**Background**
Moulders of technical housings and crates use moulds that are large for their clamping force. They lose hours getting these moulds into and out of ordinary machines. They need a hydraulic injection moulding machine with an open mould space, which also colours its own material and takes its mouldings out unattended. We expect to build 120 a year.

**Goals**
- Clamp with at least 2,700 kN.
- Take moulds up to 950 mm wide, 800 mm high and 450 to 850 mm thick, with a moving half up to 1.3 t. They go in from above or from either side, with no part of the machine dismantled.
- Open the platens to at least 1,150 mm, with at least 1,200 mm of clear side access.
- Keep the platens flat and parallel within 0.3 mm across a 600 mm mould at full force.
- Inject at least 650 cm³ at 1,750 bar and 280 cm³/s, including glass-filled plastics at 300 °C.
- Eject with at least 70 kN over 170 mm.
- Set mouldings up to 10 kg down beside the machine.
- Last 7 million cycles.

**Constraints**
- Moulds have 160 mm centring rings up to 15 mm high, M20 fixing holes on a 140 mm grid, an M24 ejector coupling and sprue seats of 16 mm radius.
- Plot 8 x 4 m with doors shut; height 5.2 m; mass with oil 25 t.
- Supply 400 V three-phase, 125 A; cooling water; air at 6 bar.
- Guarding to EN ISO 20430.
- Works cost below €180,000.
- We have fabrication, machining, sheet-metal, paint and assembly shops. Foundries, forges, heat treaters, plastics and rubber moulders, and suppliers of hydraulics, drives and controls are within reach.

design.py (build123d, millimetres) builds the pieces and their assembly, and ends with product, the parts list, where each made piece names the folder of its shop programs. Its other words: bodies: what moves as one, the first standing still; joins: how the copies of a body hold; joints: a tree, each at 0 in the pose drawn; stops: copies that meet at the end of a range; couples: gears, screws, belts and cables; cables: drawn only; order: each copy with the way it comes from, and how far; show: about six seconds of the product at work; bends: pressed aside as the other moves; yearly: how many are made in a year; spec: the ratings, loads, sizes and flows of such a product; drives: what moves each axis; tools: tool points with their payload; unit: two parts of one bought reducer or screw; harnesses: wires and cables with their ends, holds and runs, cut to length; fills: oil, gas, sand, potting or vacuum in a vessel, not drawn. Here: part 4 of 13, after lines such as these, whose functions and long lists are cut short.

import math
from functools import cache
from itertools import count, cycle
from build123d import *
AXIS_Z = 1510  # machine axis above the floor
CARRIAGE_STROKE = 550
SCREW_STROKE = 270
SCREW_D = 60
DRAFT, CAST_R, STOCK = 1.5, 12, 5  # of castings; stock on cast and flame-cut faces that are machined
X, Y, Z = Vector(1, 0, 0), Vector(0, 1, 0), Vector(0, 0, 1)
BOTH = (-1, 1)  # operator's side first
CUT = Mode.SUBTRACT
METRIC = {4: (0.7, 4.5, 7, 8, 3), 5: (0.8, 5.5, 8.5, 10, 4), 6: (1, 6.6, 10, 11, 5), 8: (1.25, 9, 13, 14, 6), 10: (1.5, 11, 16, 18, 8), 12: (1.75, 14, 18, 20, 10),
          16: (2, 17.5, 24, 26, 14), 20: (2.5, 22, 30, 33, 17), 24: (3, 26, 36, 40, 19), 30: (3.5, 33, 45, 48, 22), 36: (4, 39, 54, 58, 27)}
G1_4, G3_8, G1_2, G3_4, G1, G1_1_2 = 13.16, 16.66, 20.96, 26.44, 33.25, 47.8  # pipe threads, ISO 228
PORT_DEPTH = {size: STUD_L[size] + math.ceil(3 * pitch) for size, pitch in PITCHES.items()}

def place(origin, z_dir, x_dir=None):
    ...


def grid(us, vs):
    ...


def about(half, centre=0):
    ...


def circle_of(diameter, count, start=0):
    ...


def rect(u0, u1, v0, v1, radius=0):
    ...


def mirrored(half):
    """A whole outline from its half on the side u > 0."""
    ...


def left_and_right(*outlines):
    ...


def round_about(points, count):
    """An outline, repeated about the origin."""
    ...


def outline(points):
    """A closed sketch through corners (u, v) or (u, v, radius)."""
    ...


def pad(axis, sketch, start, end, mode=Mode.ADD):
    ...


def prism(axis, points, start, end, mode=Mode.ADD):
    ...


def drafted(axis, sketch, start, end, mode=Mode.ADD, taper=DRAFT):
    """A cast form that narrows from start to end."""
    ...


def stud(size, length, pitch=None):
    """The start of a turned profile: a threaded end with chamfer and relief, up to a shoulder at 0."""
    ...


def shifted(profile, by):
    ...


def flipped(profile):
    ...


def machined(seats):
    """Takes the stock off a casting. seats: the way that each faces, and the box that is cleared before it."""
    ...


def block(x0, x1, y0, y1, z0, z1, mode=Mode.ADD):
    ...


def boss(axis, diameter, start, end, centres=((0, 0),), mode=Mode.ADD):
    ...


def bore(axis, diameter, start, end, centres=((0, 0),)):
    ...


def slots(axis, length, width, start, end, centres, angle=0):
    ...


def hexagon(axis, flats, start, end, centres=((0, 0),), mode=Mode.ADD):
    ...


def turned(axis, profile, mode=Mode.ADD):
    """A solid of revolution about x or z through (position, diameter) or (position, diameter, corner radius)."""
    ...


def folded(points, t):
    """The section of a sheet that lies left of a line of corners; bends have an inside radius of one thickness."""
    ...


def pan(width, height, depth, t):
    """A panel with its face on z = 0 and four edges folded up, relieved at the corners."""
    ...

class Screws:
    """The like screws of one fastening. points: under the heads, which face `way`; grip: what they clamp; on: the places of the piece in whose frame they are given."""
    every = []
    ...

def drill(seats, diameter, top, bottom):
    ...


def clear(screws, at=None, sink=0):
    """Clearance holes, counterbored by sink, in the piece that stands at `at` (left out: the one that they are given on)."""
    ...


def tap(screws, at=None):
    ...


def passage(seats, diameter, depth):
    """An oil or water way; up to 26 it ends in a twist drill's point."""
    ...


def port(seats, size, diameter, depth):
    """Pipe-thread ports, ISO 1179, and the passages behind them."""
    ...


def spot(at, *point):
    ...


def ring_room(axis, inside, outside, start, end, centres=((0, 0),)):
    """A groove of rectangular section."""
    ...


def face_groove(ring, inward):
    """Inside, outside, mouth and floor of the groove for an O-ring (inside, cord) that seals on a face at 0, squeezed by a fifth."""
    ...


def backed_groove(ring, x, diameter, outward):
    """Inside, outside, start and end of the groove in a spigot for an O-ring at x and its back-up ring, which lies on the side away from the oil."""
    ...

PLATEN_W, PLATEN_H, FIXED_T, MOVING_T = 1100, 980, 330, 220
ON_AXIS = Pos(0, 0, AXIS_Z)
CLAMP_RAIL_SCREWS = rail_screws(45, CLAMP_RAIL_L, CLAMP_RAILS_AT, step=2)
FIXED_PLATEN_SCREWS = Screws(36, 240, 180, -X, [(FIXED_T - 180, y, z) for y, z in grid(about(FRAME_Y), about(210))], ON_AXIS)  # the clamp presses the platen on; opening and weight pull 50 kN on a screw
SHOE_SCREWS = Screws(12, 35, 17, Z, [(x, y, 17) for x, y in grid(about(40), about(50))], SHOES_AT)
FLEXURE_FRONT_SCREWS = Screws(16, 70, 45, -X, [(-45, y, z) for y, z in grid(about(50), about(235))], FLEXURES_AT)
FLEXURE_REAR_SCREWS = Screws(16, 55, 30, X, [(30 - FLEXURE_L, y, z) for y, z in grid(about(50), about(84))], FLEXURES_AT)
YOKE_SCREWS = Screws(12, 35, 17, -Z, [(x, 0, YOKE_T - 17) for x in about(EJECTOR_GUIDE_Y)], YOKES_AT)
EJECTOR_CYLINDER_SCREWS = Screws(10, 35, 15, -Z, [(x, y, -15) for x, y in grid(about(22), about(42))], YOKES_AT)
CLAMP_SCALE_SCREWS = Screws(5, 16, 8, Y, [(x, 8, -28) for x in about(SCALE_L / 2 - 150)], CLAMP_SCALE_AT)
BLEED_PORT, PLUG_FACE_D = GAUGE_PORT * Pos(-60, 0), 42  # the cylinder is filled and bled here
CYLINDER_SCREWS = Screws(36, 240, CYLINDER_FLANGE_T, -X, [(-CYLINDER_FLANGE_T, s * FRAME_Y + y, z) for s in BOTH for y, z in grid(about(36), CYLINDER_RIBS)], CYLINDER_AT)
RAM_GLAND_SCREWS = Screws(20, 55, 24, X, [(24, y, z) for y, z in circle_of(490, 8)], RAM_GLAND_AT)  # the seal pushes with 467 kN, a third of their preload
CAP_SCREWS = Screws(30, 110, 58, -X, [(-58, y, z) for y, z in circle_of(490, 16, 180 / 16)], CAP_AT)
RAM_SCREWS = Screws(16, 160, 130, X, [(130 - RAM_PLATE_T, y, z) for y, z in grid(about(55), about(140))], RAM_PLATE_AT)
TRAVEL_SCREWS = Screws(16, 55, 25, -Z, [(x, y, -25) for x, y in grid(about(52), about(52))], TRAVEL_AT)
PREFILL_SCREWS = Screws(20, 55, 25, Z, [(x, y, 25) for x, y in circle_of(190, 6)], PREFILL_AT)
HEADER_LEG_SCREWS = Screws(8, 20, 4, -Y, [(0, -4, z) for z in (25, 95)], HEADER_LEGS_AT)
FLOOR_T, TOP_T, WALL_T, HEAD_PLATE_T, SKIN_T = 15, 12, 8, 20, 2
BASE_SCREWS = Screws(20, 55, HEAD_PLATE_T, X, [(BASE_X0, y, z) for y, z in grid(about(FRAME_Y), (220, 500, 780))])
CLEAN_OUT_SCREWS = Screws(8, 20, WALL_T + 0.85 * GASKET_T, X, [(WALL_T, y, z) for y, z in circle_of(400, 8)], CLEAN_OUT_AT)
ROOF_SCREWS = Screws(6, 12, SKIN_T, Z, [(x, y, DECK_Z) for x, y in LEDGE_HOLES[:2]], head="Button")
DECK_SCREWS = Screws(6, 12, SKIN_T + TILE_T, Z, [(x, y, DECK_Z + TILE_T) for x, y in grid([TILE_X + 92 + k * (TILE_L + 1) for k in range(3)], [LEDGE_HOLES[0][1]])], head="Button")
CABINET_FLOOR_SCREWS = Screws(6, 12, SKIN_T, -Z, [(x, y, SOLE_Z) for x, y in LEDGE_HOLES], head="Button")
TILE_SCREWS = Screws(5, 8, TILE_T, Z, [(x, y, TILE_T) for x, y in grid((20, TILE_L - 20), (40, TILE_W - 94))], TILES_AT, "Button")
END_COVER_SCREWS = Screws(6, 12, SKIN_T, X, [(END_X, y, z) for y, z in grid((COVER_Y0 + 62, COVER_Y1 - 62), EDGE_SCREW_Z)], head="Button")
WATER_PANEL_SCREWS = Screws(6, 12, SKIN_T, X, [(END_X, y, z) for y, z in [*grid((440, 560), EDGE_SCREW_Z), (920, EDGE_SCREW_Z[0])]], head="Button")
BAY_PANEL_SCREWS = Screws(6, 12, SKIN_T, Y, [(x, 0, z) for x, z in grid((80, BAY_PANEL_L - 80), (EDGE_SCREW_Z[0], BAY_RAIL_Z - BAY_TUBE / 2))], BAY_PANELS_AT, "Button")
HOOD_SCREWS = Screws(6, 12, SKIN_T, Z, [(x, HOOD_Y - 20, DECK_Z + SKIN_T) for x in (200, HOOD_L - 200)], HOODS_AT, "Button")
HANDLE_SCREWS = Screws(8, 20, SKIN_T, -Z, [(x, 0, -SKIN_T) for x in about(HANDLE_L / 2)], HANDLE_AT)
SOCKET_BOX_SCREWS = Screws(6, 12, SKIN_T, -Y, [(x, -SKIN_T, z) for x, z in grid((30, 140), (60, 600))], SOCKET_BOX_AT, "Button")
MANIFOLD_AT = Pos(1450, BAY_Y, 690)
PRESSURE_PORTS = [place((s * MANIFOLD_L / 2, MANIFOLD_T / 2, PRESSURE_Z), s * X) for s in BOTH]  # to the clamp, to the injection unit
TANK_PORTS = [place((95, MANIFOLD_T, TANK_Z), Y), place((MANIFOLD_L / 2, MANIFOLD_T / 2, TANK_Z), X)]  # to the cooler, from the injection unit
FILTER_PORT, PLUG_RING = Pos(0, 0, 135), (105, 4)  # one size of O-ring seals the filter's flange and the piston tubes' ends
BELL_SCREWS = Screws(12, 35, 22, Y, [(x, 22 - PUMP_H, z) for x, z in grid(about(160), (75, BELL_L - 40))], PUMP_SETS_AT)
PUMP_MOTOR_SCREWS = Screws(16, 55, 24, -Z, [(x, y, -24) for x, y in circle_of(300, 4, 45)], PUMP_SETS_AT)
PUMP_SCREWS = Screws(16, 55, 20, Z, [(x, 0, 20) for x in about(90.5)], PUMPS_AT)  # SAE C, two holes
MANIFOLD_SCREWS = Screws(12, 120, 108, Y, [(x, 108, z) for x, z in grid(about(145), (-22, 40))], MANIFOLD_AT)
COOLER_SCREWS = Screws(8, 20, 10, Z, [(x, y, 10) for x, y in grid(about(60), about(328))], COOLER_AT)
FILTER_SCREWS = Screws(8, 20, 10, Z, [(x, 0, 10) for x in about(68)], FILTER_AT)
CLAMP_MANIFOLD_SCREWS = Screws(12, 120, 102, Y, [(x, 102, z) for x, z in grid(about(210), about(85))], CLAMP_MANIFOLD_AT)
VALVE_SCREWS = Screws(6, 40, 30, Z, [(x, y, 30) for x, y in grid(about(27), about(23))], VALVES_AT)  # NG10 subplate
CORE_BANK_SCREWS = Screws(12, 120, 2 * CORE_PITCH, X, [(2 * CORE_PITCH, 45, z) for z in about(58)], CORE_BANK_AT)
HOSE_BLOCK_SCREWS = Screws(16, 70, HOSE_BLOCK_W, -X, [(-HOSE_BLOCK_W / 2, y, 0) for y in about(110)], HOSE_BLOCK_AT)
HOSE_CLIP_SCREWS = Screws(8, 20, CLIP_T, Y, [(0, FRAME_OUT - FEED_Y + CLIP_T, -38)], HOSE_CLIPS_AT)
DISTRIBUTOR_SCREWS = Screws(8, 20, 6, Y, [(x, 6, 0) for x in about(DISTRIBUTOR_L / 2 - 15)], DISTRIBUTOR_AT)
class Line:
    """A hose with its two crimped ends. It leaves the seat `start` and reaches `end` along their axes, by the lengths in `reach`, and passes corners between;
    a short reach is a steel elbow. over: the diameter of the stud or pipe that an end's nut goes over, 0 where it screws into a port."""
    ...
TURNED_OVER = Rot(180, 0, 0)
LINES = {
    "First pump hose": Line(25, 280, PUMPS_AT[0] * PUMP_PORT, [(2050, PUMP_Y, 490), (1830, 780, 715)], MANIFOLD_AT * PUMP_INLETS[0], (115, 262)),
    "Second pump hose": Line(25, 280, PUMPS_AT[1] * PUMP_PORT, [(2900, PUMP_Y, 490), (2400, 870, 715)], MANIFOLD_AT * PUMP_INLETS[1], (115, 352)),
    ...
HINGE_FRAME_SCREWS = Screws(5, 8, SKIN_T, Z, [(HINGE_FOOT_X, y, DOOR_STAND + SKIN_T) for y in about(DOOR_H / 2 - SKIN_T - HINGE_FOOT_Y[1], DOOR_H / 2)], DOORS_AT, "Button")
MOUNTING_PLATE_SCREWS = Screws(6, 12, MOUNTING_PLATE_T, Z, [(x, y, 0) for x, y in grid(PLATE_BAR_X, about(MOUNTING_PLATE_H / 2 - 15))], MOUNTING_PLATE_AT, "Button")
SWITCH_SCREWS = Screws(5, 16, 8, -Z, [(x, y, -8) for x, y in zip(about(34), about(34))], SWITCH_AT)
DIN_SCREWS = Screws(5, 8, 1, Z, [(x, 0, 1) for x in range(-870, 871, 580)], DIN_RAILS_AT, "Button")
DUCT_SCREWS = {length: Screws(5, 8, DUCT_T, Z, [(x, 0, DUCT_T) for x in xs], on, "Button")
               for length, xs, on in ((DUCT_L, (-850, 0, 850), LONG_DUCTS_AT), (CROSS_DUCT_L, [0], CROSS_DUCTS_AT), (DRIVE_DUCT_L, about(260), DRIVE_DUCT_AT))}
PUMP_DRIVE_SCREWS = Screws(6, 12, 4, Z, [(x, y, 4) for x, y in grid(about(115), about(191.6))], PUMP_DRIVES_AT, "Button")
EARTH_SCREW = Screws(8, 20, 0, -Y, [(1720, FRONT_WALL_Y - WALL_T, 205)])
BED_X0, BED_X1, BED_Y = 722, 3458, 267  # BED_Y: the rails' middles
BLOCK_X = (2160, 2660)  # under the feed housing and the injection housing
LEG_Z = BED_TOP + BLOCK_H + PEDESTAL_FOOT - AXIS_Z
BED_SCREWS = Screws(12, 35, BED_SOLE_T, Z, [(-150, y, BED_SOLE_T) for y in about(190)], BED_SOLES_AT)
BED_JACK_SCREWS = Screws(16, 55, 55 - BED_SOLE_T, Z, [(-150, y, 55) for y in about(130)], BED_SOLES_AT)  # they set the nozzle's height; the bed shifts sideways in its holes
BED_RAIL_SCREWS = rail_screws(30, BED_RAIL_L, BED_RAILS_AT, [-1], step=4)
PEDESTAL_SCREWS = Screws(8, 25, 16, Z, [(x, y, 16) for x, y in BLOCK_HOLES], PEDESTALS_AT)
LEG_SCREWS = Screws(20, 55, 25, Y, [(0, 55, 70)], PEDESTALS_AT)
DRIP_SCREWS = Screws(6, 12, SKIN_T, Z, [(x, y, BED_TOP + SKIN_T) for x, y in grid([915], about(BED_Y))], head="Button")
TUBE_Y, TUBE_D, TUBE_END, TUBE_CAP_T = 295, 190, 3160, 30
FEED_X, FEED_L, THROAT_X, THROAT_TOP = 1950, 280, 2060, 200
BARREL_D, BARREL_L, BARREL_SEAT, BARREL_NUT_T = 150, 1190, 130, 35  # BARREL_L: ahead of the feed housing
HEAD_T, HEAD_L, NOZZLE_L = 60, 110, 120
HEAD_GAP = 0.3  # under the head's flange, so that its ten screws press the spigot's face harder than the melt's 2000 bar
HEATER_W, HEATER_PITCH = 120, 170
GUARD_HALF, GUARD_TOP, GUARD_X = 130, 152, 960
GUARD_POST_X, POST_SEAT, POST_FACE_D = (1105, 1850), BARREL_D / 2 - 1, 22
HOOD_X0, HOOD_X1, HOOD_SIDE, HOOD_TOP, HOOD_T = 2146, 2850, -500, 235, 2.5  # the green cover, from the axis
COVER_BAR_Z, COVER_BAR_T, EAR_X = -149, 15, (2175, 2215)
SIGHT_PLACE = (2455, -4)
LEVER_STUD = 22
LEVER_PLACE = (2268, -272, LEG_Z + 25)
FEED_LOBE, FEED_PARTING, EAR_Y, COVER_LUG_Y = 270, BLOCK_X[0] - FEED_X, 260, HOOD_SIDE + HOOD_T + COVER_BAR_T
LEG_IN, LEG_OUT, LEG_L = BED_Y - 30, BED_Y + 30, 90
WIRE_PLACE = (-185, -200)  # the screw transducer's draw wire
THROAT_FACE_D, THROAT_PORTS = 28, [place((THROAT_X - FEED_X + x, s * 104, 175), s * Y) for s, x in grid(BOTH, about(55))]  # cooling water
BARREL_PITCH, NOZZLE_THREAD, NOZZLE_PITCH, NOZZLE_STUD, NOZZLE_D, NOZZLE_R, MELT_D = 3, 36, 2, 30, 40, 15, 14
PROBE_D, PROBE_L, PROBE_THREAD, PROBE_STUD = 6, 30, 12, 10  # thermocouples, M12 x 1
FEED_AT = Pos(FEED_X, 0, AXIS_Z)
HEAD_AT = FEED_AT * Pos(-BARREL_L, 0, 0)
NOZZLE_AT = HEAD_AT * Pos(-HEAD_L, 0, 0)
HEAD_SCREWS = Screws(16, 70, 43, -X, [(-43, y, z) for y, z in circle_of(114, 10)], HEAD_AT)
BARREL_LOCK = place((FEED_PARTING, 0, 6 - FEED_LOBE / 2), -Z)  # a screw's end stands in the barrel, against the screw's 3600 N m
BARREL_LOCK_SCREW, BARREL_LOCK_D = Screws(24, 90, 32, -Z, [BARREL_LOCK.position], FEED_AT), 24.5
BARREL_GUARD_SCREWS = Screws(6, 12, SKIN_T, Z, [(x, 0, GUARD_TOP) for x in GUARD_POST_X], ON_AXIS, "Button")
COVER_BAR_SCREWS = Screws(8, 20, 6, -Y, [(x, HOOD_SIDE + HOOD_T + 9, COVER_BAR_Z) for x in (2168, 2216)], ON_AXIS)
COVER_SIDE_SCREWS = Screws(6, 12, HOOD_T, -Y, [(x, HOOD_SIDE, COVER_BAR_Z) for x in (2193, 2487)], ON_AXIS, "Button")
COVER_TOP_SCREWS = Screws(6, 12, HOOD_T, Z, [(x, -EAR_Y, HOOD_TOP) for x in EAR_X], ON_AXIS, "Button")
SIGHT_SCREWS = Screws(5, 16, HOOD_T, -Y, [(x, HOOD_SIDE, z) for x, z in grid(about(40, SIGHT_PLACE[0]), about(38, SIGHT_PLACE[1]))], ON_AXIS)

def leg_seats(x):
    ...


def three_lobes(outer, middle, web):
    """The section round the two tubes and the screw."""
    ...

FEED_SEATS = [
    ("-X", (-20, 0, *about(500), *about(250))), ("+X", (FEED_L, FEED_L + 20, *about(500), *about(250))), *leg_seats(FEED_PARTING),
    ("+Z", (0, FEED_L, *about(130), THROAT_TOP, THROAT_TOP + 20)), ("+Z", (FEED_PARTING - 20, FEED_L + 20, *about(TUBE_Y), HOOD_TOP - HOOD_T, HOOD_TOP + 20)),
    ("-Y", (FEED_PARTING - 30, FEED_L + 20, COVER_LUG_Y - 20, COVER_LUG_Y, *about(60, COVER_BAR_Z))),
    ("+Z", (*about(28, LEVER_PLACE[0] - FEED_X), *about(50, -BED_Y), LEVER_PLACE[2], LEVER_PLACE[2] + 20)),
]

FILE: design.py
def feed_casting():
    """Solid and with its stock; it is moulded on end, and parted through the legs."""
    foot, leg_ends, back = LEG_Z - STOCK, about(LEG_L / 2, FEED_PARTING), FEED_L + STOCK
    throat = mirrored([(48, 100), (48, 150, CAST_R), (110, 150, CAST_R), (110, THROAT_TOP + 2 * STOCK)])
    cover_lug = [(COVER_LUG_Y - STOCK, COVER_BAR_Z - 18), (-BED_Y, COVER_BAR_Z - 18), (-BED_Y, -60), (-405, -60), (COVER_LUG_Y - STOCK, COVER_BAR_Z + 25)]
    forms = [(three_lobes(FEED_LOBE, FEED_LOBE, 90), (-STOCK, back)), (outline(throat), [THROAT_X - FEED_X - 90]), (outline(cover_lug), (FEED_PARTING - 10, back)),
             *[(outline(leg), leg_ends) for leg in left_and_right(rect(LEG_IN, LEG_OUT + STOCK, foot, -100))],
             *[(outline(ear), [back]) for ear in left_and_right(rect(*about(16, EAR_Y), 100, HOOD_TOP - HOOD_T + STOCK))],
             (outline(rect(4 - LEG_OUT, -4 - LEG_IN, foot, LEVER_PLACE[2] + 2 * STOCK)), [LEVER_PLACE[0] - FEED_X + 22]),
             (outline(rect(-BED_Y, WIRE_PLACE[0] + 15, *about(15, WIRE_PLACE[1]), 6)), leg_ends[1:])]
    for section, ends in forms:
        for end in ends:
            drafted("x", section, FEED_PARTING, end)


def make_feed_housing():
    with BuildPart() as housing:
        feed_casting()
        machined(FEED_SEATS)
        bore("x", TUBE_SEAT, 0, FEED_L, grid(about(TUBE_Y), [0]))
        bore("x", BARREL_SEAT, 0, FEED_L)
        bore("z", SCREW_D, 0, THROAT_TOP, [(THROAT_X - FEED_X, 0)])
        drill(THROAT_PORTS, THROAT_FACE_D, 10, 0)
        drill(THROAT_PORTS, G1_4, 0, -PORT_DEPTH[G1_4])
        drill(THROAT_PORTS[2:], 9, 0, -2 * THROAT_PORTS[-1].position.Y)
        bore("z", 12, LEG_Z, LEVER_PLACE[2], [(LEVER_PLACE[0] - FEED_X, LEVER_PLACE[1])])
        drill([place((FEED_PARTING + LEG_L / 2, *WIRE_PLACE), X)], 4, 0, -12)
        clear(BARREL_LOCK_SCREW, sink=20)
        passage([BARREL_LOCK], METRIC[BARREL_LOCK_SCREW.size][1], BARREL_LOCK_SCREW.grip)
        for screws in (LEG_SCREWS, COVER_BAR_SCREWS, MAST_SCREWS, COVER_TOP_SCREWS, SLIDE_BED_SCREWS, BARREL_LOCK_SCREW):
            tap(screws, FEED_AT)
    return housing.part


def make_clamping_lever():
    with BuildPart() as lever:
        turned("z", [(-LEVER_STUD, 12), (0, 12), (0, 24), (38, 24, 5)])
        prism("y", [(0, 18), (130, 46, 4), (127, 59, 4), (0, 34)], -7, 7)
    return lever.part


BARREL = [(-BARREL_L, BARREL_D - 2), (1 - BARREL_L, BARREL_D), (0, BARREL_D), (0, BARREL_SEAT - 0.04), (FEED_L - 2, BARREL_SEAT - 0.04),
          *shifted(flipped(stud(BARREL_SEAT, BARREL_NUT_T + 2, BARREL_PITCH)), FEED_L - 2)]
BARREL_BORE = [(-BARREL_L, 80), (5 - BARREL_L, 80), (5 - BARREL_L, SCREW_D), (FEED_L + BARREL_NUT_T, SCREW_D)]
GUARD_POST = [*stud(10, 14), (0, 20), (GUARD_TOP - SKIN_T - POST_SEAT, 20)]
GUARD_POSTS_AT = [Pos(x, 0, AXIS_Z + POST_SEAT) for x in GUARD_POST_X]
BARREL_HEATERS_AT = [HEAD_AT * Pos(30 + k * HEATER_PITCH, 0, 0) for k in range(6)]
PROBES_AT = [BARREL_HEATERS_AT[k] * Pos((HEATER_W + HEATER_PITCH) / 2, 0, POST_SEAT) for k in (0, 2, 4, 3)]  # three zones of two heaters each, and the cut-out


def make_barrel():
    posts, probes = ([FEED_AT.inverse() * at for at in places] for places in (GUARD_POSTS_AT, PROBES_AT))
    with BuildPart() as barrel:
        turned("x", BARREL)
        turned("x", BARREL_BORE, CUT)
        bore("z", SCREW_D - 2, 0, BARREL_D, [(THROAT_X - FEED_X, 0)])
        drill(posts + probes, POST_FACE_D, 5, 0)
        drill(posts, 10, 0, -18)
        drill(probes, PROBE_THREAD, 0, -PROBE_STUD - 3)
        passage(probes, PROBE_D + 0.2, PROBE_L)
        drill([BARREL_LOCK], BARREL_LOCK_D, 0, -BARREL_LOCK_SCREW.length - 1)
        tap(HEAD_SCREWS, FEED_AT)
    return barrel.part


def make_thermocouple():
    with BuildPart() as probe:
        turned("z", [(-PROBE_L, PROBE_D), (-PROBE_STUD, PROBE_D), (-PROBE_STUD, PROBE_THREAD), (0, PROBE_THREAD), (0, PROBE_D), (30, PROBE_D)])
        hexagon("z", 14, 0, 6)
    return probe.part


def ring_nut(outside, width):
    return [(0, outside - 2), (1, outside), (width - 3, outside), (width, outside - 6)]


def make_ring_nut(thread_d, outside, width):
    with BuildPart() as nut:
        turned("x", ring_nut(outside, width))
        bore("x", thread_d, 0, width)
        bore("x", 8, width - 10, width, circle_of((thread_d + outside) / 2, 4))  # for a pin spanner
    return nut.part


BARREL_NUT = (BARREL_SEAT, 175, BARREL_NUT_T)
BARREL_HEAD = [(-HEAD_L, 76), (2 - HEAD_L, 80), (-HEAD_T, 80), (-HEAD_T, BARREL_D), (-HEAD_GAP, BARREL_D), (-HEAD_GAP, 79.95), (4.5, 79.95), (5, 79)]
HEAD_CONE = [(-43, MELT_D), (0, SCREW_D), (5, SCREW_D)]
HEAD_RELIEF = (MELT_D, NOZZLE_THREAD + 0.5, NOZZLE_STUD - HEAD_L - 5, NOZZLE_STUD - HEAD_L)
NOZZLE_FLATS, NOZZLE_HEX, NOZZLE_CONE, NOZZLE_HOLE, NOZZLE_LAND = 46, (-25, -1), math.radians(30), 4, 12
NOZZLE_TIP = [(-NOZZLE_L, 0), (NOZZLE_R * (1 - math.sin(NOZZLE_CONE)) - NOZZLE_L, 2 * NOZZLE_R * math.cos(NOZZLE_CONE)), (20 - NOZZLE_L, NOZZLE_D), (NOZZLE_HEX[0], NOZZLE_D)]
NOZZLE_BACK = shifted(flipped(stud(NOZZLE_THREAD, NOZZLE_STUD - NOZZLE_HEX[1], NOZZLE_PITCH)), NOZZLE_HEX[1])  # its end face seals in the head

def make_barrel_head():
    with BuildPart() as head:
        turned("x", BARREL_HEAD)
        turned("x", [(-HEAD_L, NOZZLE_THREAD), (NOZZLE_STUD - HEAD_L, NOZZLE_THREAD), (NOZZLE_STUD - HEAD_L, MELT_D), *HEAD_CONE], CUT)
        ring_room("x", *HEAD_RELIEF)
        clear(HEAD_SCREWS, sink=HEAD_T)
    return head.part


def make_nozzle():  # tip radius 15, hole 4, for a sprue seat of radius 16
    corners = [(at, d / 2) for at, d in (*NOZZLE_TIP, *NOZZLE_BACK, (NOZZLE_STUD, 0))]
    with BuildPart() as nozzle:
        with BuildSketch():
            with BuildLine():
                RadiusArc(*corners[:2], NOZZLE_R)
                Polyline(*corners[1:], corners[0])
            make_face()
        revolve(axis=Axis.X)
        hexagon("x", NOZZLE_FLATS, *NOZZLE_HEX)
        passage([place((NOZZLE_STUD, 0, 0), X)], MELT_D, NOZZLE_STUD + NOZZLE_L - NOZZLE_LAND)
        bore("x", NOZZLE_HOLE, -NOZZLE_L, 0)
    return nozzle.part


NOZZLE_HEATER_AT = NOZZLE_AT * Pos(-80, 0, 0)
HEAD_HEATER_W, HEAD_HEATER_AT = 50, HEAD_AT * Pos(5 - HEAD_T, 0, 0)
BARREL_HEATER_SCREWS = Screws(6, 25, 13, Y, [(HEATER_W / 2, 10, BARREL_D / 2 + 20)], BARREL_HEATERS_AT)
NOZZLE_HEATER_SCREWS = Screws(6, 25, 13, Y, [(20, 10, 32)], NOZZLE_HEATER_AT)
HEAD_HEATER_SCREWS = Screws(6, 25, 13, Y, [(HEAD_HEATER_W / 2, 10, BARREL_D / 2 + 20)], HEAD_HEATER_AT)


def make_band_heater(inside, width, wall, box, screws):
    lug = inside / 2 + wall + 15
    with BuildPart() as heater:
        boss("x", inside + 2 * wall, 0, width)
        block(*about(box / 2, width / 2), *about(box / 2), -inside / 2 - wall - box / 2, 0)
        block(2, width - 2, -12, 10, 0, lug)
        bore("x", inside, 0, width)
        block(0, width, -3, 3, 0, lug, CUT)
        clear(screws)
        tap(screws)
    return heater.part


def make_guard_post():
    top, _ = GUARD_POST[-1]
    with BuildPart() as post:
        turned("z", GUARD_POST)
        bore("z", 6, top - 14, top)
    return post.part


def make_barrel_guard():
    with BuildPart() as guard:
        prism("x", folded(mirrored([(GUARD_HALF, -112), (GUARD_HALF, GUARD_TOP - 25), (GUARD_HALF - 25, GUARD_TOP)]), SKIN_T), GUARD_X, FEED_X - 5)
        slots("y", 300, 5, *about(GUARD_HALF), grid([GUARD_X + 172 + 320 * k for k in range(3)], range(-95, 115, 14)))
        clear(BARREL_GUARD_SCREWS)
    return guard.part


def make_cover_bar():
    with BuildPart() as bar:
        block(2150, 2520, HOOD_SIDE + HOOD_T, HOOD_SIDE + HOOD_T + COVER_BAR_T, *about(15, COVER_BAR_Z))
        clear(COVER_BAR_SCREWS, sink=COVER_BAR_T)
        tap(COVER_SIDE_SCREWS)
    return bar.part


def make_injection_cover():
    with BuildPart() as cover:
        prism("x", folded([(300, HOOD_TOP - 45), (300, HOOD_TOP), (-390, HOOD_TOP), (HOOD_SIDE, 123), (HOOD_SIDE, -183)], HOOD_T), HOOD_X0, HOOD_X1)
        slots("y", 95, 56, HOOD_SIDE, HOOD_SIDE + HOOD_T, [SIGHT_PLACE])
        for screws in (COVER_SIDE_SCREWS, COVER_TOP_SCREWS, MAST_SCREWS, SIGHT_SCREWS):
            clear(screws)
        tap(BOX_FOOT_SCREWS, ON_AXIS)
    return cover.part


def make_sight_pane():
    with BuildPart() as pane:
        prism("y", rect(*about(60, SIGHT_PLACE[0]), *about(50, SIGHT_PLACE[1]), 8), HOOD_SIDE + HOOD_T, HOOD_SIDE + HOOD_T + 12)
        tap(SIGHT_SCREWS)
    return pane.part


# Terminal box of the heaters, on the cover
BOX_X, BOX_Y, BOX_Z, BOX_W, BOX_H, BOX_D = 2667, -60, 1777, 285, 253, 104
ROOF_Z = AXIS_Z + HOOD_TOP
BOX_AT = place((BOX_X, BOX_Y + BOX_W, BOX_Z), -X, -Y)
BOX_LID_AT = place((BOX_X - BOX_D - 16, BOX_Y - SKIN_T, BOX_Z - SKIN_T), X, Y)
HEATER_PLUGS_AT = [BOX_LID_AT * place((45, y, 0), -Z, Y) for y in (62, 182)]
BOX_FOOT_SCREWS = Screws(6, 12, 3, Z, [(x, BOX_Y - 25, ROOF_Z + 3) for x in (2600, 2640)], head="Button")
BOX_SCREWS = Screws(5, 8, 3, -Y, [(x, BOX_Y - 3, z) for x, z in grid((2598, 2642), (1832, 1920))], head="Button")
BOX_LID_SCREWS = [Screws(5, 8, SKIN_T, s * Y, [(BOX_W / 2 + SKIN_T, y, 24)], BOX_LID_AT, "Button") for s, y in zip(BOTH, (0, BOX_H + 2 * SKIN_T))]
HEATER_PLUG_SCREWS = Screws(5, 8, 4, Z, [(x, 0, 4) for x in about(46)], HEATER_PLUGS_AT, "Button")


def make_terminal_box():
    with BuildPart() as box:
        pan(BOX_W, BOX_H, BOX_D, SKIN_T)
        bore("z", 11, 0, SKIN_T, grid((BOX_W - 22, BOX_W - 58), range(112, 200, 25)))  # spare entries, too small for a finger and without their blanking plugs
        bore("x", 7, BOX_W - SKIN_T, BOX_W, grid([BOX_H - 18], about(24, BOX_D / 2 - 6)))
        BOX_ENTRY.cut(BOX_AT)
        for screws in (BOX_SCREWS, BOX_RAIL_SCREWS, *BOX_LID_SCREWS):
            tap(screws, BOX_AT)
    return box.part


def make_terminal_box_lid():
    with BuildPart() as lid:
        pan(BOX_W + 2 * SKIN_T, BOX_H + 2 * SKIN_T, 32, SKIN_T)
        for screws in BOX_LID_SCREWS:
            clear(screws)
        tap(HEATER_PLUG_SCREWS, BOX_LID_AT)
        drill([BOX_LID_AT.inverse() * at for at in HEATER_PLUGS_AT], 32, 0, -SKIN_T)
    return lid.part


def make_box_angle():
    with BuildPart() as angle:
        prism("x", folded([(BOX_Y - 40, ROOF_Z), (BOX_Y, ROOF_Z), (BOX_Y, 1940)], 3), 2580, 2660)
        clear(BOX_FOOT_SCREWS)
        slots("y", 22, METRIC[BOX_SCREWS.size][1], BOX_Y - 3, BOX_Y, [(seat.position.X, seat.position.Z - 6) for seat in BOX_SCREWS.seats], 90)
    return angle.part


def make_cable_shield():
    with BuildPart() as shield:
        prism("z", folded([(0, 0), (115, 0), (115, 45)], SKIN_T), 0, 172)
        prism("y", [(0, 32), (55, 172), (0, 172)], 0, SKIN_T, CUT)
    return shield.part


def make_sensor_tab():
    with BuildPart() as tab:
        block(0, SKIN_T, 0, 92, 0, 45)
        bore("x", 18, 0, SKIN_T, [(22, 18), (66, 18)])
    return tab.part


def make_heater_plug():
    with BuildPart() as plug:
        prism("z", rect(-54, 54, -22, 22, 4), 0, 4)
        prism("y", mirrored([(38, 4), (38, 30), (25, 58, 8)]), -20, 20)
        clear(HEATER_PLUG_SCREWS)
    return plug.part


# ---------------------------------------------------------------- Piston tubes with the carriage cylinders inside
# Oil through the rod glands draws the nozzle onto the mould; oil through the caps backs the unit off.

TUBE_SEAT, TUBE_PITCH, TUBE_NOSE, TUBE_NUT_T = 150, 4, 75, 70  # TUBE_NOSE: ahead of the feed housing
PISTON_D, PISTON_X, PISTON_L = 230, 2690, 70  # two pistons give 567 kN at 215 bar
CARRIAGE_BORE, CARRIAGE_ROD_D, CARRIAGE_PISTON_L = 80, 50, 60
PLUG_THREAD, PLUG_PITCH, PLUG_L, ROD_GLAND_T = 90, 2, 45, 55
TIE_D, TIE_X, ANCHOR_L, ANCHOR_T = 60, 1260, 110, 25
TIE_THREAD, TIE_SOCKET, ANCHOR_BOSS = 36, 60, (-42, 42, -48, 45)
TUBE_FRONT, TUBE_BACK = FEED_X - TUBE_NOSE, TUBE_END - TUBE_CAP_T
CARRIAGE_BORE_END = TUBE_FRONT + PLUG_L + CARRIAGE_PISTON_L + CARRIAGE_STROKE

TUBES_AT = [Pos(0, s * TUBE_Y, AXIS_Z) for s in BOTH]
ANCHORS_AT = [at * Pos(FIXED_T, 0, 0) for at in TUBES_AT]
TUBE_CAPS_AT = [at * Pos(TUBE_END, 0, 0) for at in TUBES_AT]
ANCHOR_SCREWS = Screws(16, 55, ANCHOR_T, X, [(ANCHOR_T, y, z) for y, z in grid(about(32), about(62))], ANCHORS_AT)
TIE_SCREWS = Screws(24, 90, 15, Z, [(70, 0, 45)], ANCHORS_AT)
ROD_SEAL, CARRIAGE_SEAL = (CARRIAGE_ROD_D - 0.06, 60, 8), (68, CARRIAGE_BORE, 32)  # inside, outside, width
TUBE_SEAL, PISTON_SEAL = (TUBE_D - 0.1, 210, 16), (210, PISTON_D, 20)
ROD_WIPER, TUBE_WIPER = (CARRIAGE_ROD_D, 58, 6), (TUBE_D, 206, 10)
TUBE_GUIDE, LAND_PLAY = (TUBE_D + 0.1, TUBE_D + 3, 15), 0.6  # guide rings keep metal off metal, and let the housings warm unevenly
TUBE_LAND, TUBE_GUIDE_X, GLAND_GUIDE_X = TUBE_D + LAND_PLAY, 41, -50
ROD_SEAL_X, CARRIAGE_SEAL_X, PISTON_SEAL_X = -38, TUBE_FRONT + PLUG_L + 14, PISTON_X + 28
ROD_GLANDS_AT = [at * Pos(TUBE_FRONT, 0, 0) for at in TUBES_AT]
ROD_PORT = place((-14, 0, -72), -Z)
HOOK_D = 10  # a hole for the hook spanner
TUBE_NUT = (TUBE_SEAT, 190, TUBE_NUT_T)
PISTON = [(0, TUBE_SEAL[0]), (0, 206), (3, 206), (3, PISTON_D - 2), (6, PISTON_D - LAND_PLAY)]  # its front edge; the step lets oil behind it at the stroke's end
PISTON_TUBE = [*shifted(stud(TUBE_SEAT, TUBE_NOSE + 2, TUBE_PITCH), FEED_X + 2), (FEED_X + 2, TUBE_SEAT - 0.04), *shifted([(0, TUBE_SEAT - 0.04), (0, TUBE_D - 4), (7, TUBE_SEAL[0])], FEED_X + FEED_L),
               *shifted(PISTON, PISTON_X), *shifted(flipped(PISTON), PISTON_X + PISTON_L), (TUBE_BACK - 1, TUBE_SEAL[0]), (TUBE_BACK, TUBE_D - 1)]
TUBE_BORE = [(TUBE_FRONT, PLUG_THREAD), (TUBE_FRONT + PLUG_L, PLUG_THREAD), (TUBE_FRONT + PLUG_L, CARRIAGE_BORE + 4), (TUBE_FRONT + PLUG_L + 6, CARRIAGE_BORE), (CARRIAGE_BORE_END, CARRIAGE_BORE),
             (CARRIAGE_BORE_END, 60), (TUBE_BACK - PLUG_L, 60), (TUBE_BACK - PLUG_L, PLUG_THREAD), (TUBE_BACK, PLUG_THREAD)]
TUBE_ENDS = ((TUBE_FRONT, 1), (TUBE_BACK, -1))  # and the way inward from each
TUBE_GROOVES = [(inside, outside, end, end + floor) for end, inward in TUBE_ENDS for inside, outside, _, floor in [face_groove(PLUG_RING, inward)]]
TUBE_CAP = [*shifted(stud(PLUG_THREAD, PLUG_L - 3, PLUG_PITCH), -TUBE_CAP_T), (-TUBE_CAP_T, TUBE_D - 0.5), (-5, TUBE_D - 0.5), (0, TUBE_D - 6)]
ROD_GLAND = [(-ROD_GLAND_T, TUBE_SEAT - 22), (10 - ROD_GLAND_T, TUBE_SEAT - 2), (0, TUBE_SEAT - 2), *flipped(stud(PLUG_THREAD, PLUG_L, PLUG_PITCH))]
ROD_GLAND_BORE = [*shifted([(0, ROD_WIPER[1]), (ROD_WIPER[2], ROD_WIPER[1]), (ROD_WIPER[2], CARRIAGE_ROD_D)], -ROD_GLAND_T), (-22, CARRIAGE_ROD_D), (-22, 60), (PLUG_L, 60)]
CARRIAGE_ROD = [*stud(TIE_THREAD, TIE_SOCKET - 10), (0, CARRIAGE_ROD_D - 3), (5, ROD_SEAL[0]),
                *shifted([(0, ROD_SEAL[0]), (0, CARRIAGE_BORE - LAND_PLAY), (CARRIAGE_PISTON_L - 2, CARRIAGE_BORE - LAND_PLAY), (CARRIAGE_PISTON_L, CARRIAGE_BORE - 2)], TUBE_FRONT + PLUG_L - TIE_X)]


def seal_room(seal, x):
    """Inside, outside, start and end of a seal's groove."""
    inside, outside, width = seal
    return inside, outside, x, x + width


def make_piston_tube():
    with BuildPart() as tube:
        turned("x", PISTON_TUBE)
        turned("x", TUBE_BORE, CUT)
        for room in (seal_room(PISTON_SEAL, PISTON_SEAL_X), *TUBE_GROOVES):
            ring_room("x", *room)
    return tube.part


def make_tube_cap():
    with BuildPart() as cap:
        turned("x", TUBE_CAP)
        port([place((0, 0, 0), X)], G1_2, 12, TUBE_CAP_T + PLUG_L)
        bore("z", HOOK_D, -TUBE_D / 2, HOOK_D - TUBE_D / 2, [(-17, 0)])
    return cap.part


def make_rod_gland():
    with BuildPart() as gland:
        turned("x", ROD_GLAND)
        turned("x", ROD_GLAND_BORE, CUT)
        ring_room("x", *seal_room(ROD_SEAL, ROD_SEAL_X))
        drill([ROD_PORT], 26, 5, 0)
        port([ROD_PORT], G3_8, 10, 50)
        bore("y", HOOK_D, TUBE_SEAT / 2 - HOOK_D, TUBE_SEAT / 2, [(-22, 0)])
    return gland.part


def make_carriage_rod():
    with BuildPart() as rod:
        turned("x", CARRIAGE_ROD)
        ring_room("x", *seal_room(CARRIAGE_SEAL, CARRIAGE_SEAL_X - TIE_X))
    return rod.part


TIE_L = TIE_X - FIXED_T
TIE_BAR = [(ANCHOR_T + 1, TIE_D - 4), (ANCHOR_T + 3, TIE_D - 0.2), (TIE_L - 3, TIE_D - 0.2), (TIE_L, TIE_D - 6)]


def make_tie_bar():
    with BuildPart() as bar:
        turned("x", TIE_BAR)
        bore("x", TIE_THREAD, TIE_L - TIE_SOCKET, TIE_L)
        tap(TIE_SCREWS)
    return bar.part


def make_tie_anchor():
    with BuildPart() as anchor:
        prism("x", rect(-52, 52, -82, 82, 10), 0, ANCHOR_T)
        block(ANCHOR_T, ANCHOR_L, *ANCHOR_BOSS)
        bore("x", TIE_D, ANCHOR_T, ANCHOR_L)
        clear(ANCHOR_SCREWS)
        drill(TIE_SCREWS.seats, 25, 0, -95)
    return anchor.part


# ---------------------------------------------------------------- Injection housing, screw drive and screw
# The injection valve feeds the chambers ahead of the pistons to inject and those behind to suck back; while the metering valve lets the screw turn, it throttles the back pressure.

HOUSING_X, HOUSING_L, HOUSING_LOBE, HOUSING_HALF, HOUSING_PAD_Y = 2360, 460, 360, 170, 480
CHAMBER_X, TUBE_SEAL_X, GLAND_SEAL_X, GLAND_WIPER_X = PISTON_X - SCREW_STROKE - HOUSING_X, 21, -10, 25
CROSS_X, CROSS_Z, CROSS_D = (CHAMBER_X + 12, 395), 132, 22  # the drillings that join both cylinders' ends
GLAND_RING, GLAND_RING_X = (220, 5), -35
SHAFT_D, SHAFT_NOSE, SHANK_L = 100, -60, 100
SPLINES, SPLINE_ROOT, SHANK_D, SPLINE_W, SPLINE_PLAY = 8, 46, 54, 9, 0.06  # ISO 14, 8 x 46 x 54: 65 N/mm2 on the flanks at 3000 N m
THRUST_X, THRUST_W, THRUST_D = 133, 67, 210  # spherical roller thrust bearing 29420
RADIAL_X, RADIAL_W, RADIAL_D = (66, 410), 24, 150  # bearing 6020
BEARING_TIGHT, THRUST_ROOM = 0.015, THRUST_D + 1  # k5 and N6 leave the C3 bearings some play; the thrust bearing's housing washer is free to centre itself
BATH_PORTS = [place((THRUST_X - 10, 0, s * 133), s * Z) for s in BOTH]  # drain and filler of the bearings' oil bath
FLIGHTS, FLIGHT_X, FLIGHT_W, FEED_ROOT, METER_ROOT = 21, 850, 6, 42, 54  # one diameter of lead
METER_TURNS, COMPRESSION_TURNS, RUN_OUT, ROOT_R = 5, 5, 0.25, 8.5  # the root's radii leave the melt no dead corner
CHANNEL = [(FLIGHT_W, 0, ROOT_R), (SCREW_D, 0, ROOT_R), (SCREW_D, 10), (FLIGHT_W, 10)]  # its section, from the root outward
SCREW_L = HOUSING_X + SHAFT_NOSE - FLIGHT_X  # to the shank
MOTOR_L, MOTOR_PORT_X, MOTOR_PORT_Y, PORT_Z, FITTING_H = 140, 255, 37.5, 75, 135
BLOCK_T, BLOCK_ENDS, BLOCK_FOOT, BLOCK_TOP, BLOCK_STEP = 150, (40, 645), -70, 210, 450  # the injection manifold, from the housing's origin
BLOCK_PORTS = [(595, 515), (595, 590)]  # from and to the motor
BLOCK_GALLERIES, CARRIAGE_VALVE_PLACE = {"P": (570, 0), "T": (520, 38)}, (520, HOUSING_PAD_Y + BLOCK_T, 8)
NG16_PORTS = {name: (x - 50.8, 34.95 - y) for name, (x, y) in {"T": (18.3, 14.3), "P": (50, 14.3), "A": (34.1, 55.6), "B": (65.9, 55.6), "X": (76.6, 15.9), "Y": (88.1, 57.2),
                                                               "F5": (34.1, -1.6), "F6": (50, 71.5)}.items()}  # ISO 4401-07

HOUSING_AT = Pos(HOUSING_X, 0, AXIS_Z)
MOTOR_AT = HOUSING_AT * Pos(HOUSING_L, 0, 0)
SCREW_AT = Pos(FLIGHT_X, 0, AXIS_Z)
INJECTION_GLANDS_AT = [MOTOR_AT * Pos(0, s * TUBE_Y, 0) for s in BOTH]
COLLARS_AT = [HOUSING_AT * Pos(SHAFT_NOSE, 0, 0) * Rot(turn, 0, 0) for turn in (0, 180)]
INJECTION_VALVE_SEAT = Pos(CROSS_X[1] - NG16_PORTS["B"][0], HOUSING_PAD_Y + BLOCK_T / 2, BLOCK_TOP)
CARRIAGE_VALVE_SEAT = place(CARRIAGE_VALVE_PLACE, Y, -Z)
INJECTION_VALVE_AT, CARRIAGE_VALVE_AT = HOUSING_AT * INJECTION_VALVE_SEAT, HOUSING_AT * CARRIAGE_VALVE_SEAT
VALVE_MOUTHS = {name: spot(INJECTION_VALVE_SEAT, *centre) for name, centre in NG16_PORTS.items()}
CROSS_SEATS, CROSS_REACH = [place((x, HOUSING_PAD_Y, CROSS_Z), -Y) for x in CROSS_X], HOUSING_PAD_Y + TUBE_Y + 50
BLOCK_INLET, BLOCK_OUTLET = (place((BLOCK_ENDS[0], *centre), -X) for centre in BLOCK_GALLERIES.values())
METERING_VALVE_SEAT = place((BLOCK_ENDS[1], *BLOCK_GALLERIES["P"]), X)
INJECTION_SENSOR_PORT = place((BLOCK_ENDS[0], VALVE_MOUTHS["A"].Y, CROSS_Z), -X)
GALLERY_PLUG_PORT = place((VALVE_MOUTHS["T"].X, HOUSING_PAD_Y + BLOCK_T, BLOCK_GALLERIES["T"][1]), Y)
CARRIAGE_PORTS = [place((CARRIAGE_VALVE_PLACE[0] - 6, CARRIAGE_VALVE_PLACE[1] - 20, z), way) for z, way in ((PORT_Z, Z), (BLOCK_FOOT, -Z))]  # to the caps, to the rod glands
LEAK_PORTS = [Pos(172, 0, 102), Pos(485, BLOCK_GALLERIES["T"][0], PORT_Z)]  # of motor and manifold
MOTOR_PORTS = [Pos(MOTOR_PORT_X, y, PORT_Z) for y in about(MOTOR_PORT_Y)]
HOSE_ENDS_AT = [*[MOTOR_AT * seat for seat in MOTOR_PORTS], *[HOUSING_AT * Pos(x, y, PORT_Z) for x, y in BLOCK_PORTS]]
MOTOR_HOSE_WAY = [(3096, 28, 1888), (3055, 130, 2000), (2976, 285, 1935)]
TRANSDUCER_AT = HOUSING_AT * Pos(375, WIRE_PLACE[0], -HOUSING_HALF)
INJECTION_GLAND_SCREWS = Screws(16, 55, 23, X, [(23, y, z) for y, z in circle_of(290, 16)], INJECTION_GLANDS_AT)
BEARING_COVER_SCREWS = Screws(10, 35, 14, -X, [(-14, y, z) for y, z in circle_of(245, 6)], HOUSING_AT)
MOTOR_SCREWS = Screws(16, 160, MOTOR_L - 4, X, [(MOTOR_L - 4, y, z) for y, z in grid(about(60), about(128))], MOTOR_AT)
COLLAR_SCREWS = Screws(8, 25, 12, Z, [(2, 62, 12)], COLLARS_AT)
BLOCK_SCREWS = Screws(12, 120, 100, Y, [(x, HOUSING_PAD_Y + 100, z) for x, z in grid((65, 425), (-45, 95))], HOUSING_AT)
INJECTION_VALVE_SCREWS = Screws(10, 35, 20, Z, [(x, y, 20) for x, y in grid(about(50.8), about(34.95))], INJECTION_VALVE_AT)  # NG16 subplate
CARRIAGE_VALVE_SCREWS = Screws(6, 40, VALVE_SCREWS.grip, Z, [seat.position for seat in VALVE_SCREWS.seats], CARRIAGE_VALVE_AT)  # NG10 subplate
TRANSDUCER_SCREWS = Screws(5, 8, 3, -Z, [(x, 0, -3) for x in about(58)], TRANSDUCER_AT, "Button")

LINES["Carriage link"] = Line(10, 280, ROD_GLANDS_AT[1] * ROD_PORT, [], ROD_GLANDS_AT[0] * ROD_PORT, (58, 58))
LINES["Throat link"] = Line(6, 16, FEED_AT * THROAT_PORTS[0], [], FEED_AT * THROAT_PORTS[1], (32, 32), water=True)
CARRIAGE_STUB = spot(ROD_GLANDS_AT[1] * ROD_PORT, 0, 0, LINES["Carriage link"].nut / 2) + Vector(60, 160, 0)
TAILS = {  # the ends of the unit's two rolling hoses: port, bore, reach, rise
    "Feed hose elbow": (MANIFOLD_AT * place(PRESSURE_PORTS[1].position, X, Z) * Rot(0, 0, -35), 25, 110, 205), "Feed hose end": (HOUSING_AT * BLOCK_INLET, 25),
    "Return hose elbow": (MANIFOLD_AT * place(TANK_PORTS[1].position, X, Z) * Rot(0, 0, -10), 38, 260, 316), "Return hose end": (HOUSING_AT * BLOCK_OUTLET, 38),
}

HOUSING_SEATS = [("-X", (-20, 0, *about(500), *about(200))), ("+X", (HOUSING_L, HOUSING_L + 20, *about(500), *about(200))),
                 ("+Y", (0, HOUSING_L, HOUSING_PAD_Y, HOUSING_PAD_Y + 20, *about(200))), *leg_seats(BLOCK_X[1] - HOUSING_X)]
GROOVE_LEAD_IN = [(CROSS_D / 2 + 1, PISTON_D + 4), (CROSS_D / 2 + 6, PISTON_D)]  # the piston's seal crosses the rear groove as it goes in
CHAMBER = [(0, TUBE_WIPER[1]), (TUBE_WIPER[2], TUBE_WIPER[1]), (TUBE_WIPER[2], TUBE_LAND), (CHAMBER_X, TUBE_LAND), (CHAMBER_X, PISTON_D),
           *shifted(flipped(GROOVE_LEAD_IN) + GROOVE_LEAD_IN, CROSS_X[1]), (HOUSING_L - 8, PISTON_D), (HOUSING_L, PISTON_D + 5)]
CHAMBER_GROOVES = [seal_room(TUBE_GUIDE, TUBE_GUIDE_X), seal_room(TUBE_SEAL, TUBE_SEAL_X), *[(TUBE_D, 260, *about(CROSS_D / 2 + 1, x)) for x in CROSS_X]]
SHAFT_ROOM = [(0, THRUST_ROOM + 2), (3, THRUST_ROOM), (THRUST_X + THRUST_W, THRUST_ROOM), (THRUST_X + THRUST_W, 165), (RADIAL_X[1] - 10, 165), (RADIAL_X[1] - 10, 142), (RADIAL_X[1], 142),
              (RADIAL_X[1], RADIAL_D - BEARING_TIGHT), (HOUSING_L - 3, RADIAL_D - BEARING_TIGHT), (HOUSING_L, RADIAL_D + 2)]
INJECTION_GLAND = [*shifted([(0, PISTON_D - 4), (6, PISTON_D - 0.06)], PISTON_X + PISTON_L - HOUSING_X - HOUSING_L), (0, PISTON_D - 0.06), (0, 330), (38, 330), (40, 326), (40, 250), (62, 250), (65, 244)]
INJECTION_GLAND_BORE = [(INJECTION_GLAND[0][0], TUBE_LAND), (GLAND_WIPER_X, TUBE_LAND), (GLAND_WIPER_X, TUBE_WIPER[1]), (INJECTION_GLAND[-1][0], TUBE_WIPER[1])]
INJECTION_GLAND_GROOVES = [seal_room(TUBE_GUIDE, GLAND_GUIDE_X), seal_room(TUBE_SEAL, GLAND_SEAL_X), backed_groove(GLAND_RING, GLAND_RING_X, PISTON_D, 1)]
BEARING_COVER = [(-25, 276), (-23, 280), (0, 280), (0, THRUST_ROOM - 0.05), (RADIAL_X[0] + RADIAL_W - 2, THRUST_ROOM - 0.05), (RADIAL_X[0] + RADIAL_W, THRUST_ROOM - 2)]
BEARING_COVER_BORE = [(-25, SHAFT_D + 1), *shifted([(-15, SHAFT_D + 1), (-15, 130), (0, 130), (0, RADIAL_D - BEARING_TIGHT), (RADIAL_W, RADIAL_D - BEARING_TIGHT)], RADIAL_X[0])]
DRIVE_SHAFT = [(SHAFT_NOSE, SHAFT_D - 2), (SHAFT_NOSE + 2, SHAFT_D), (RADIAL_X[0] - 2, SHAFT_D), (RADIAL_X[0] - 2, SHAFT_D + BEARING_TIGHT), *shifted([(0, SHAFT_D + BEARING_TIGHT), (0, 114), (4, 114), (4, 165)], RADIAL_X[0] + RADIAL_W),
               (THRUST_X, 165), (THRUST_X, SHAFT_D + BEARING_TIGHT), (THRUST_X + THRUST_W, SHAFT_D + BEARING_TIGHT), (THRUST_X + THRUST_W + 4, SHAFT_D - 2),
               (RADIAL_X[1] - 6, SHAFT_D - 2), (RADIAL_X[1] - 2, SHAFT_D + BEARING_TIGHT), (RADIAL_X[1] + RADIAL_W - 2, SHAFT_D + BEARING_TIGHT), (RADIAL_X[1] + RADIAL_W, SHAFT_D - 2)]
COLLAR_GROOVE = (88, SHAFT_D + 1, SHAFT_NOSE + 12, SHAFT_NOSE + 27)
HUBS = [(SHAFT_NOSE, SHAFT_NOSE + SHANK_L), (DRIVE_SHAFT[-1][0], DRIVE_SHAFT[-1][0] - SHANK_L)]  # a splined hub at each end: mouth, floor
HUB_SLOTS = round_about(rect(*about(SPLINE_W / 2), 0, SHANK_D / 2 + 2.5, 2.5), SPLINES)  # deeper than the teeth, for the electrode's corners
HUB_BORES = [sorted([(mouth, SPLINE_ROOT + 3), (mouth + math.copysign(1.5, floor - mouth), SPLINE_ROOT), (floor, SPLINE_ROOT)]) for mouth, floor in HUBS]
COLLAR_D, COLLAR_GAP, COLLAR_SEAT_Y, COLLAR_BORE = 150, 1, 53, [(-19.8, 42.2), (-0.05, 42.2), (-0.05, 88.2), (25, 88.2)]
COLLAR_RECESS = (88.2, SHAFT_D, -0.05, 12.05)
COLLAR_CUTS = [rect(*about(COLLAR_D), -COLLAR_D, COLLAR_GAP / 2), rect(COLLAR_SEAT_Y, COLLAR_D, COLLAR_SCREWS.grip, COLLAR_D)]  # the split, and a seat for the screw's head

SCREW = [(0, SCREW_D - 0.15), (SCREW_L - 20, SCREW_D - 0.15), (SCREW_L - 20, 42), (SCREW_L, 42), (SCREW_L, SHANK_D), (SCREW_L + SHANK_L - 2, SHANK_D), (SCREW_L + SHANK_L, SHANK_D - 4)]
TIP_THREAD, TIP_SEAT, TIP_STEM, TIP_SOCKET, TIP_D = 30, 31, 35, 50, 56
MELT_FLUTE, MELT_FLUTES = 20, circle_of(TIP_D, 4)
CHECK_RING, CHECK_SEAT = (45, SCREW_D - 0.06, 50), (TIP_SEAT, METER_ROOT, 12)  # inside, outside, width
SCREW_TIP = [(-128, 4), (-80, TIP_D), (-67, TIP_D), (-67, TIP_STEM), (-CHECK_SEAT[2], TIP_STEM), (-CHECK_SEAT[2], TIP_SEAT - 0.03), (0, TIP_SEAT - 0.03), *flipped(stud(TIP_THREAD, TIP_SOCKET - 6))]


def injection_casting():
    """Solid and with its stock; it is moulded lying, and parted through the three axes. A wall at each end holds a cross drilling."""
    lean, leg_x = HOUSING_HALF * math.tan(math.radians(DRAFT)), BLOCK_X[1] - HOUSING_X
    pad("x", three_lobes(HOUSING_LOBE, 270, 60), -STOCK, HOUSING_L + STOCK)
    for s, end, x, span in zip(BOTH, (-STOCK, HOUSING_L + STOCK), CROSS_X, ((35, 105), (362, 450))):
        inner = x - s * CROSS_D
        prism("y", [(end, -HOUSING_HALF), (inner, -HOUSING_HALF, 6), (inner - s * lean, 0), (inner, HOUSING_HALF, 6), (end, HOUSING_HALF)], *about(TUBE_Y))
        for top in (BLOCK_FOOT, CROSS_Z + 28):
            drafted("z", outline(rect(*span, TUBE_Y, HOUSING_PAD_Y + STOCK + 1)), 0, top, taper=1)
    for leg in left_and_right(rect(LEG_IN - 8, LEG_OUT + STOCK + 8, *about(LEG_L / 2 + 8, leg_x), CAST_R)):
        drafted("z", outline([(x, y, r) for y, x, r in leg]), 0, LEG_Z - STOCK)
    drafted("z", outline(rect(305, CROSS_X[1], *about(26, WIRE_PLACE[0]), CAST_R)), 0, -HOUSING_HALF)  # above the transducer
    drafted("z", outline(rect(*about(32, HOUSING_L / 2), *about(32), 20)), 0, HOUSING_HALF)


def make_injection_housing():
    with BuildPart() as chamber:
        turned("x", CHAMBER)
        for _, outside, start, end in CHAMBER_GROOVES:
            boss("x", outside, start, end)
    with BuildPart() as housing:
        injection_casting()
        machined(HOUSING_SEATS)
        with Locations(*[(0, y, 0) for y in about(TUBE_Y)]):
            add(chamber.part, mode=CUT)
        turned("x", SHAFT_ROOM, CUT)
        drill(BATH_PORTS, PLUG_FACE_D, 5, 0)
        drill(BATH_PORTS, G1, 0, -35)
        passage([seat * TURNED_OVER for seat in CROSS_SEATS], CROSS_D, CROSS_REACH)
        bore("z", 20, HOUSING_HALF - 40, HOUSING_HALF, [(HOUSING_L / 2, 0)])  # for an eye bolt
        for screws in (LEG_SCREWS, INJECTION_GLAND_SCREWS, BEARING_COVER_SCREWS, MOTOR_SCREWS, BLOCK_SCREWS, TRANSDUCER_SCREWS):
            tap(screws, HOUSING_AT)
    return housing.part


def make_injection_gland():
    with BuildPart() as gland:
        turned("x", INJECTION_GLAND)
        turned("x", INJECTION_GLAND_BORE, CUT)
        for room in INJECTION_GLAND_GROOVES:
            ring_room("x", *room)
        clear(INJECTION_GLAND_SCREWS, sink=20)
    return gland.part


def make_bearing_cover():
    with BuildPart() as cover:
        turned("x", BEARING_COVER)
        turned("x", BEARING_COVER_BORE, CUT)
        clear(BEARING_COVER_SCREWS, sink=15)
    return cover.part


def make_bearing_ring(inside, outside):
    with BuildPart() as ring:
        boss("z", outside, 0, RADIAL_W)
        bore("z", inside, 0, RADIAL_W)
    return ring.part


def spline_gaps():
    """The section of the gaps between a splined shaft's teeth."""
    with BuildSketch(mode=Mode.PRIVATE) as gaps:
        Circle(SHANK_D / 2 + 1)
        Circle((SPLINE_ROOT - SPLINE_PLAY) / 2, mode=CUT)
        with PolarLocations(SHANK_D / 2, SPLINES):
            Rectangle(SHANK_D / 2, SPLINE_W - SPLINE_PLAY, mode=CUT)
    return gaps.sketch
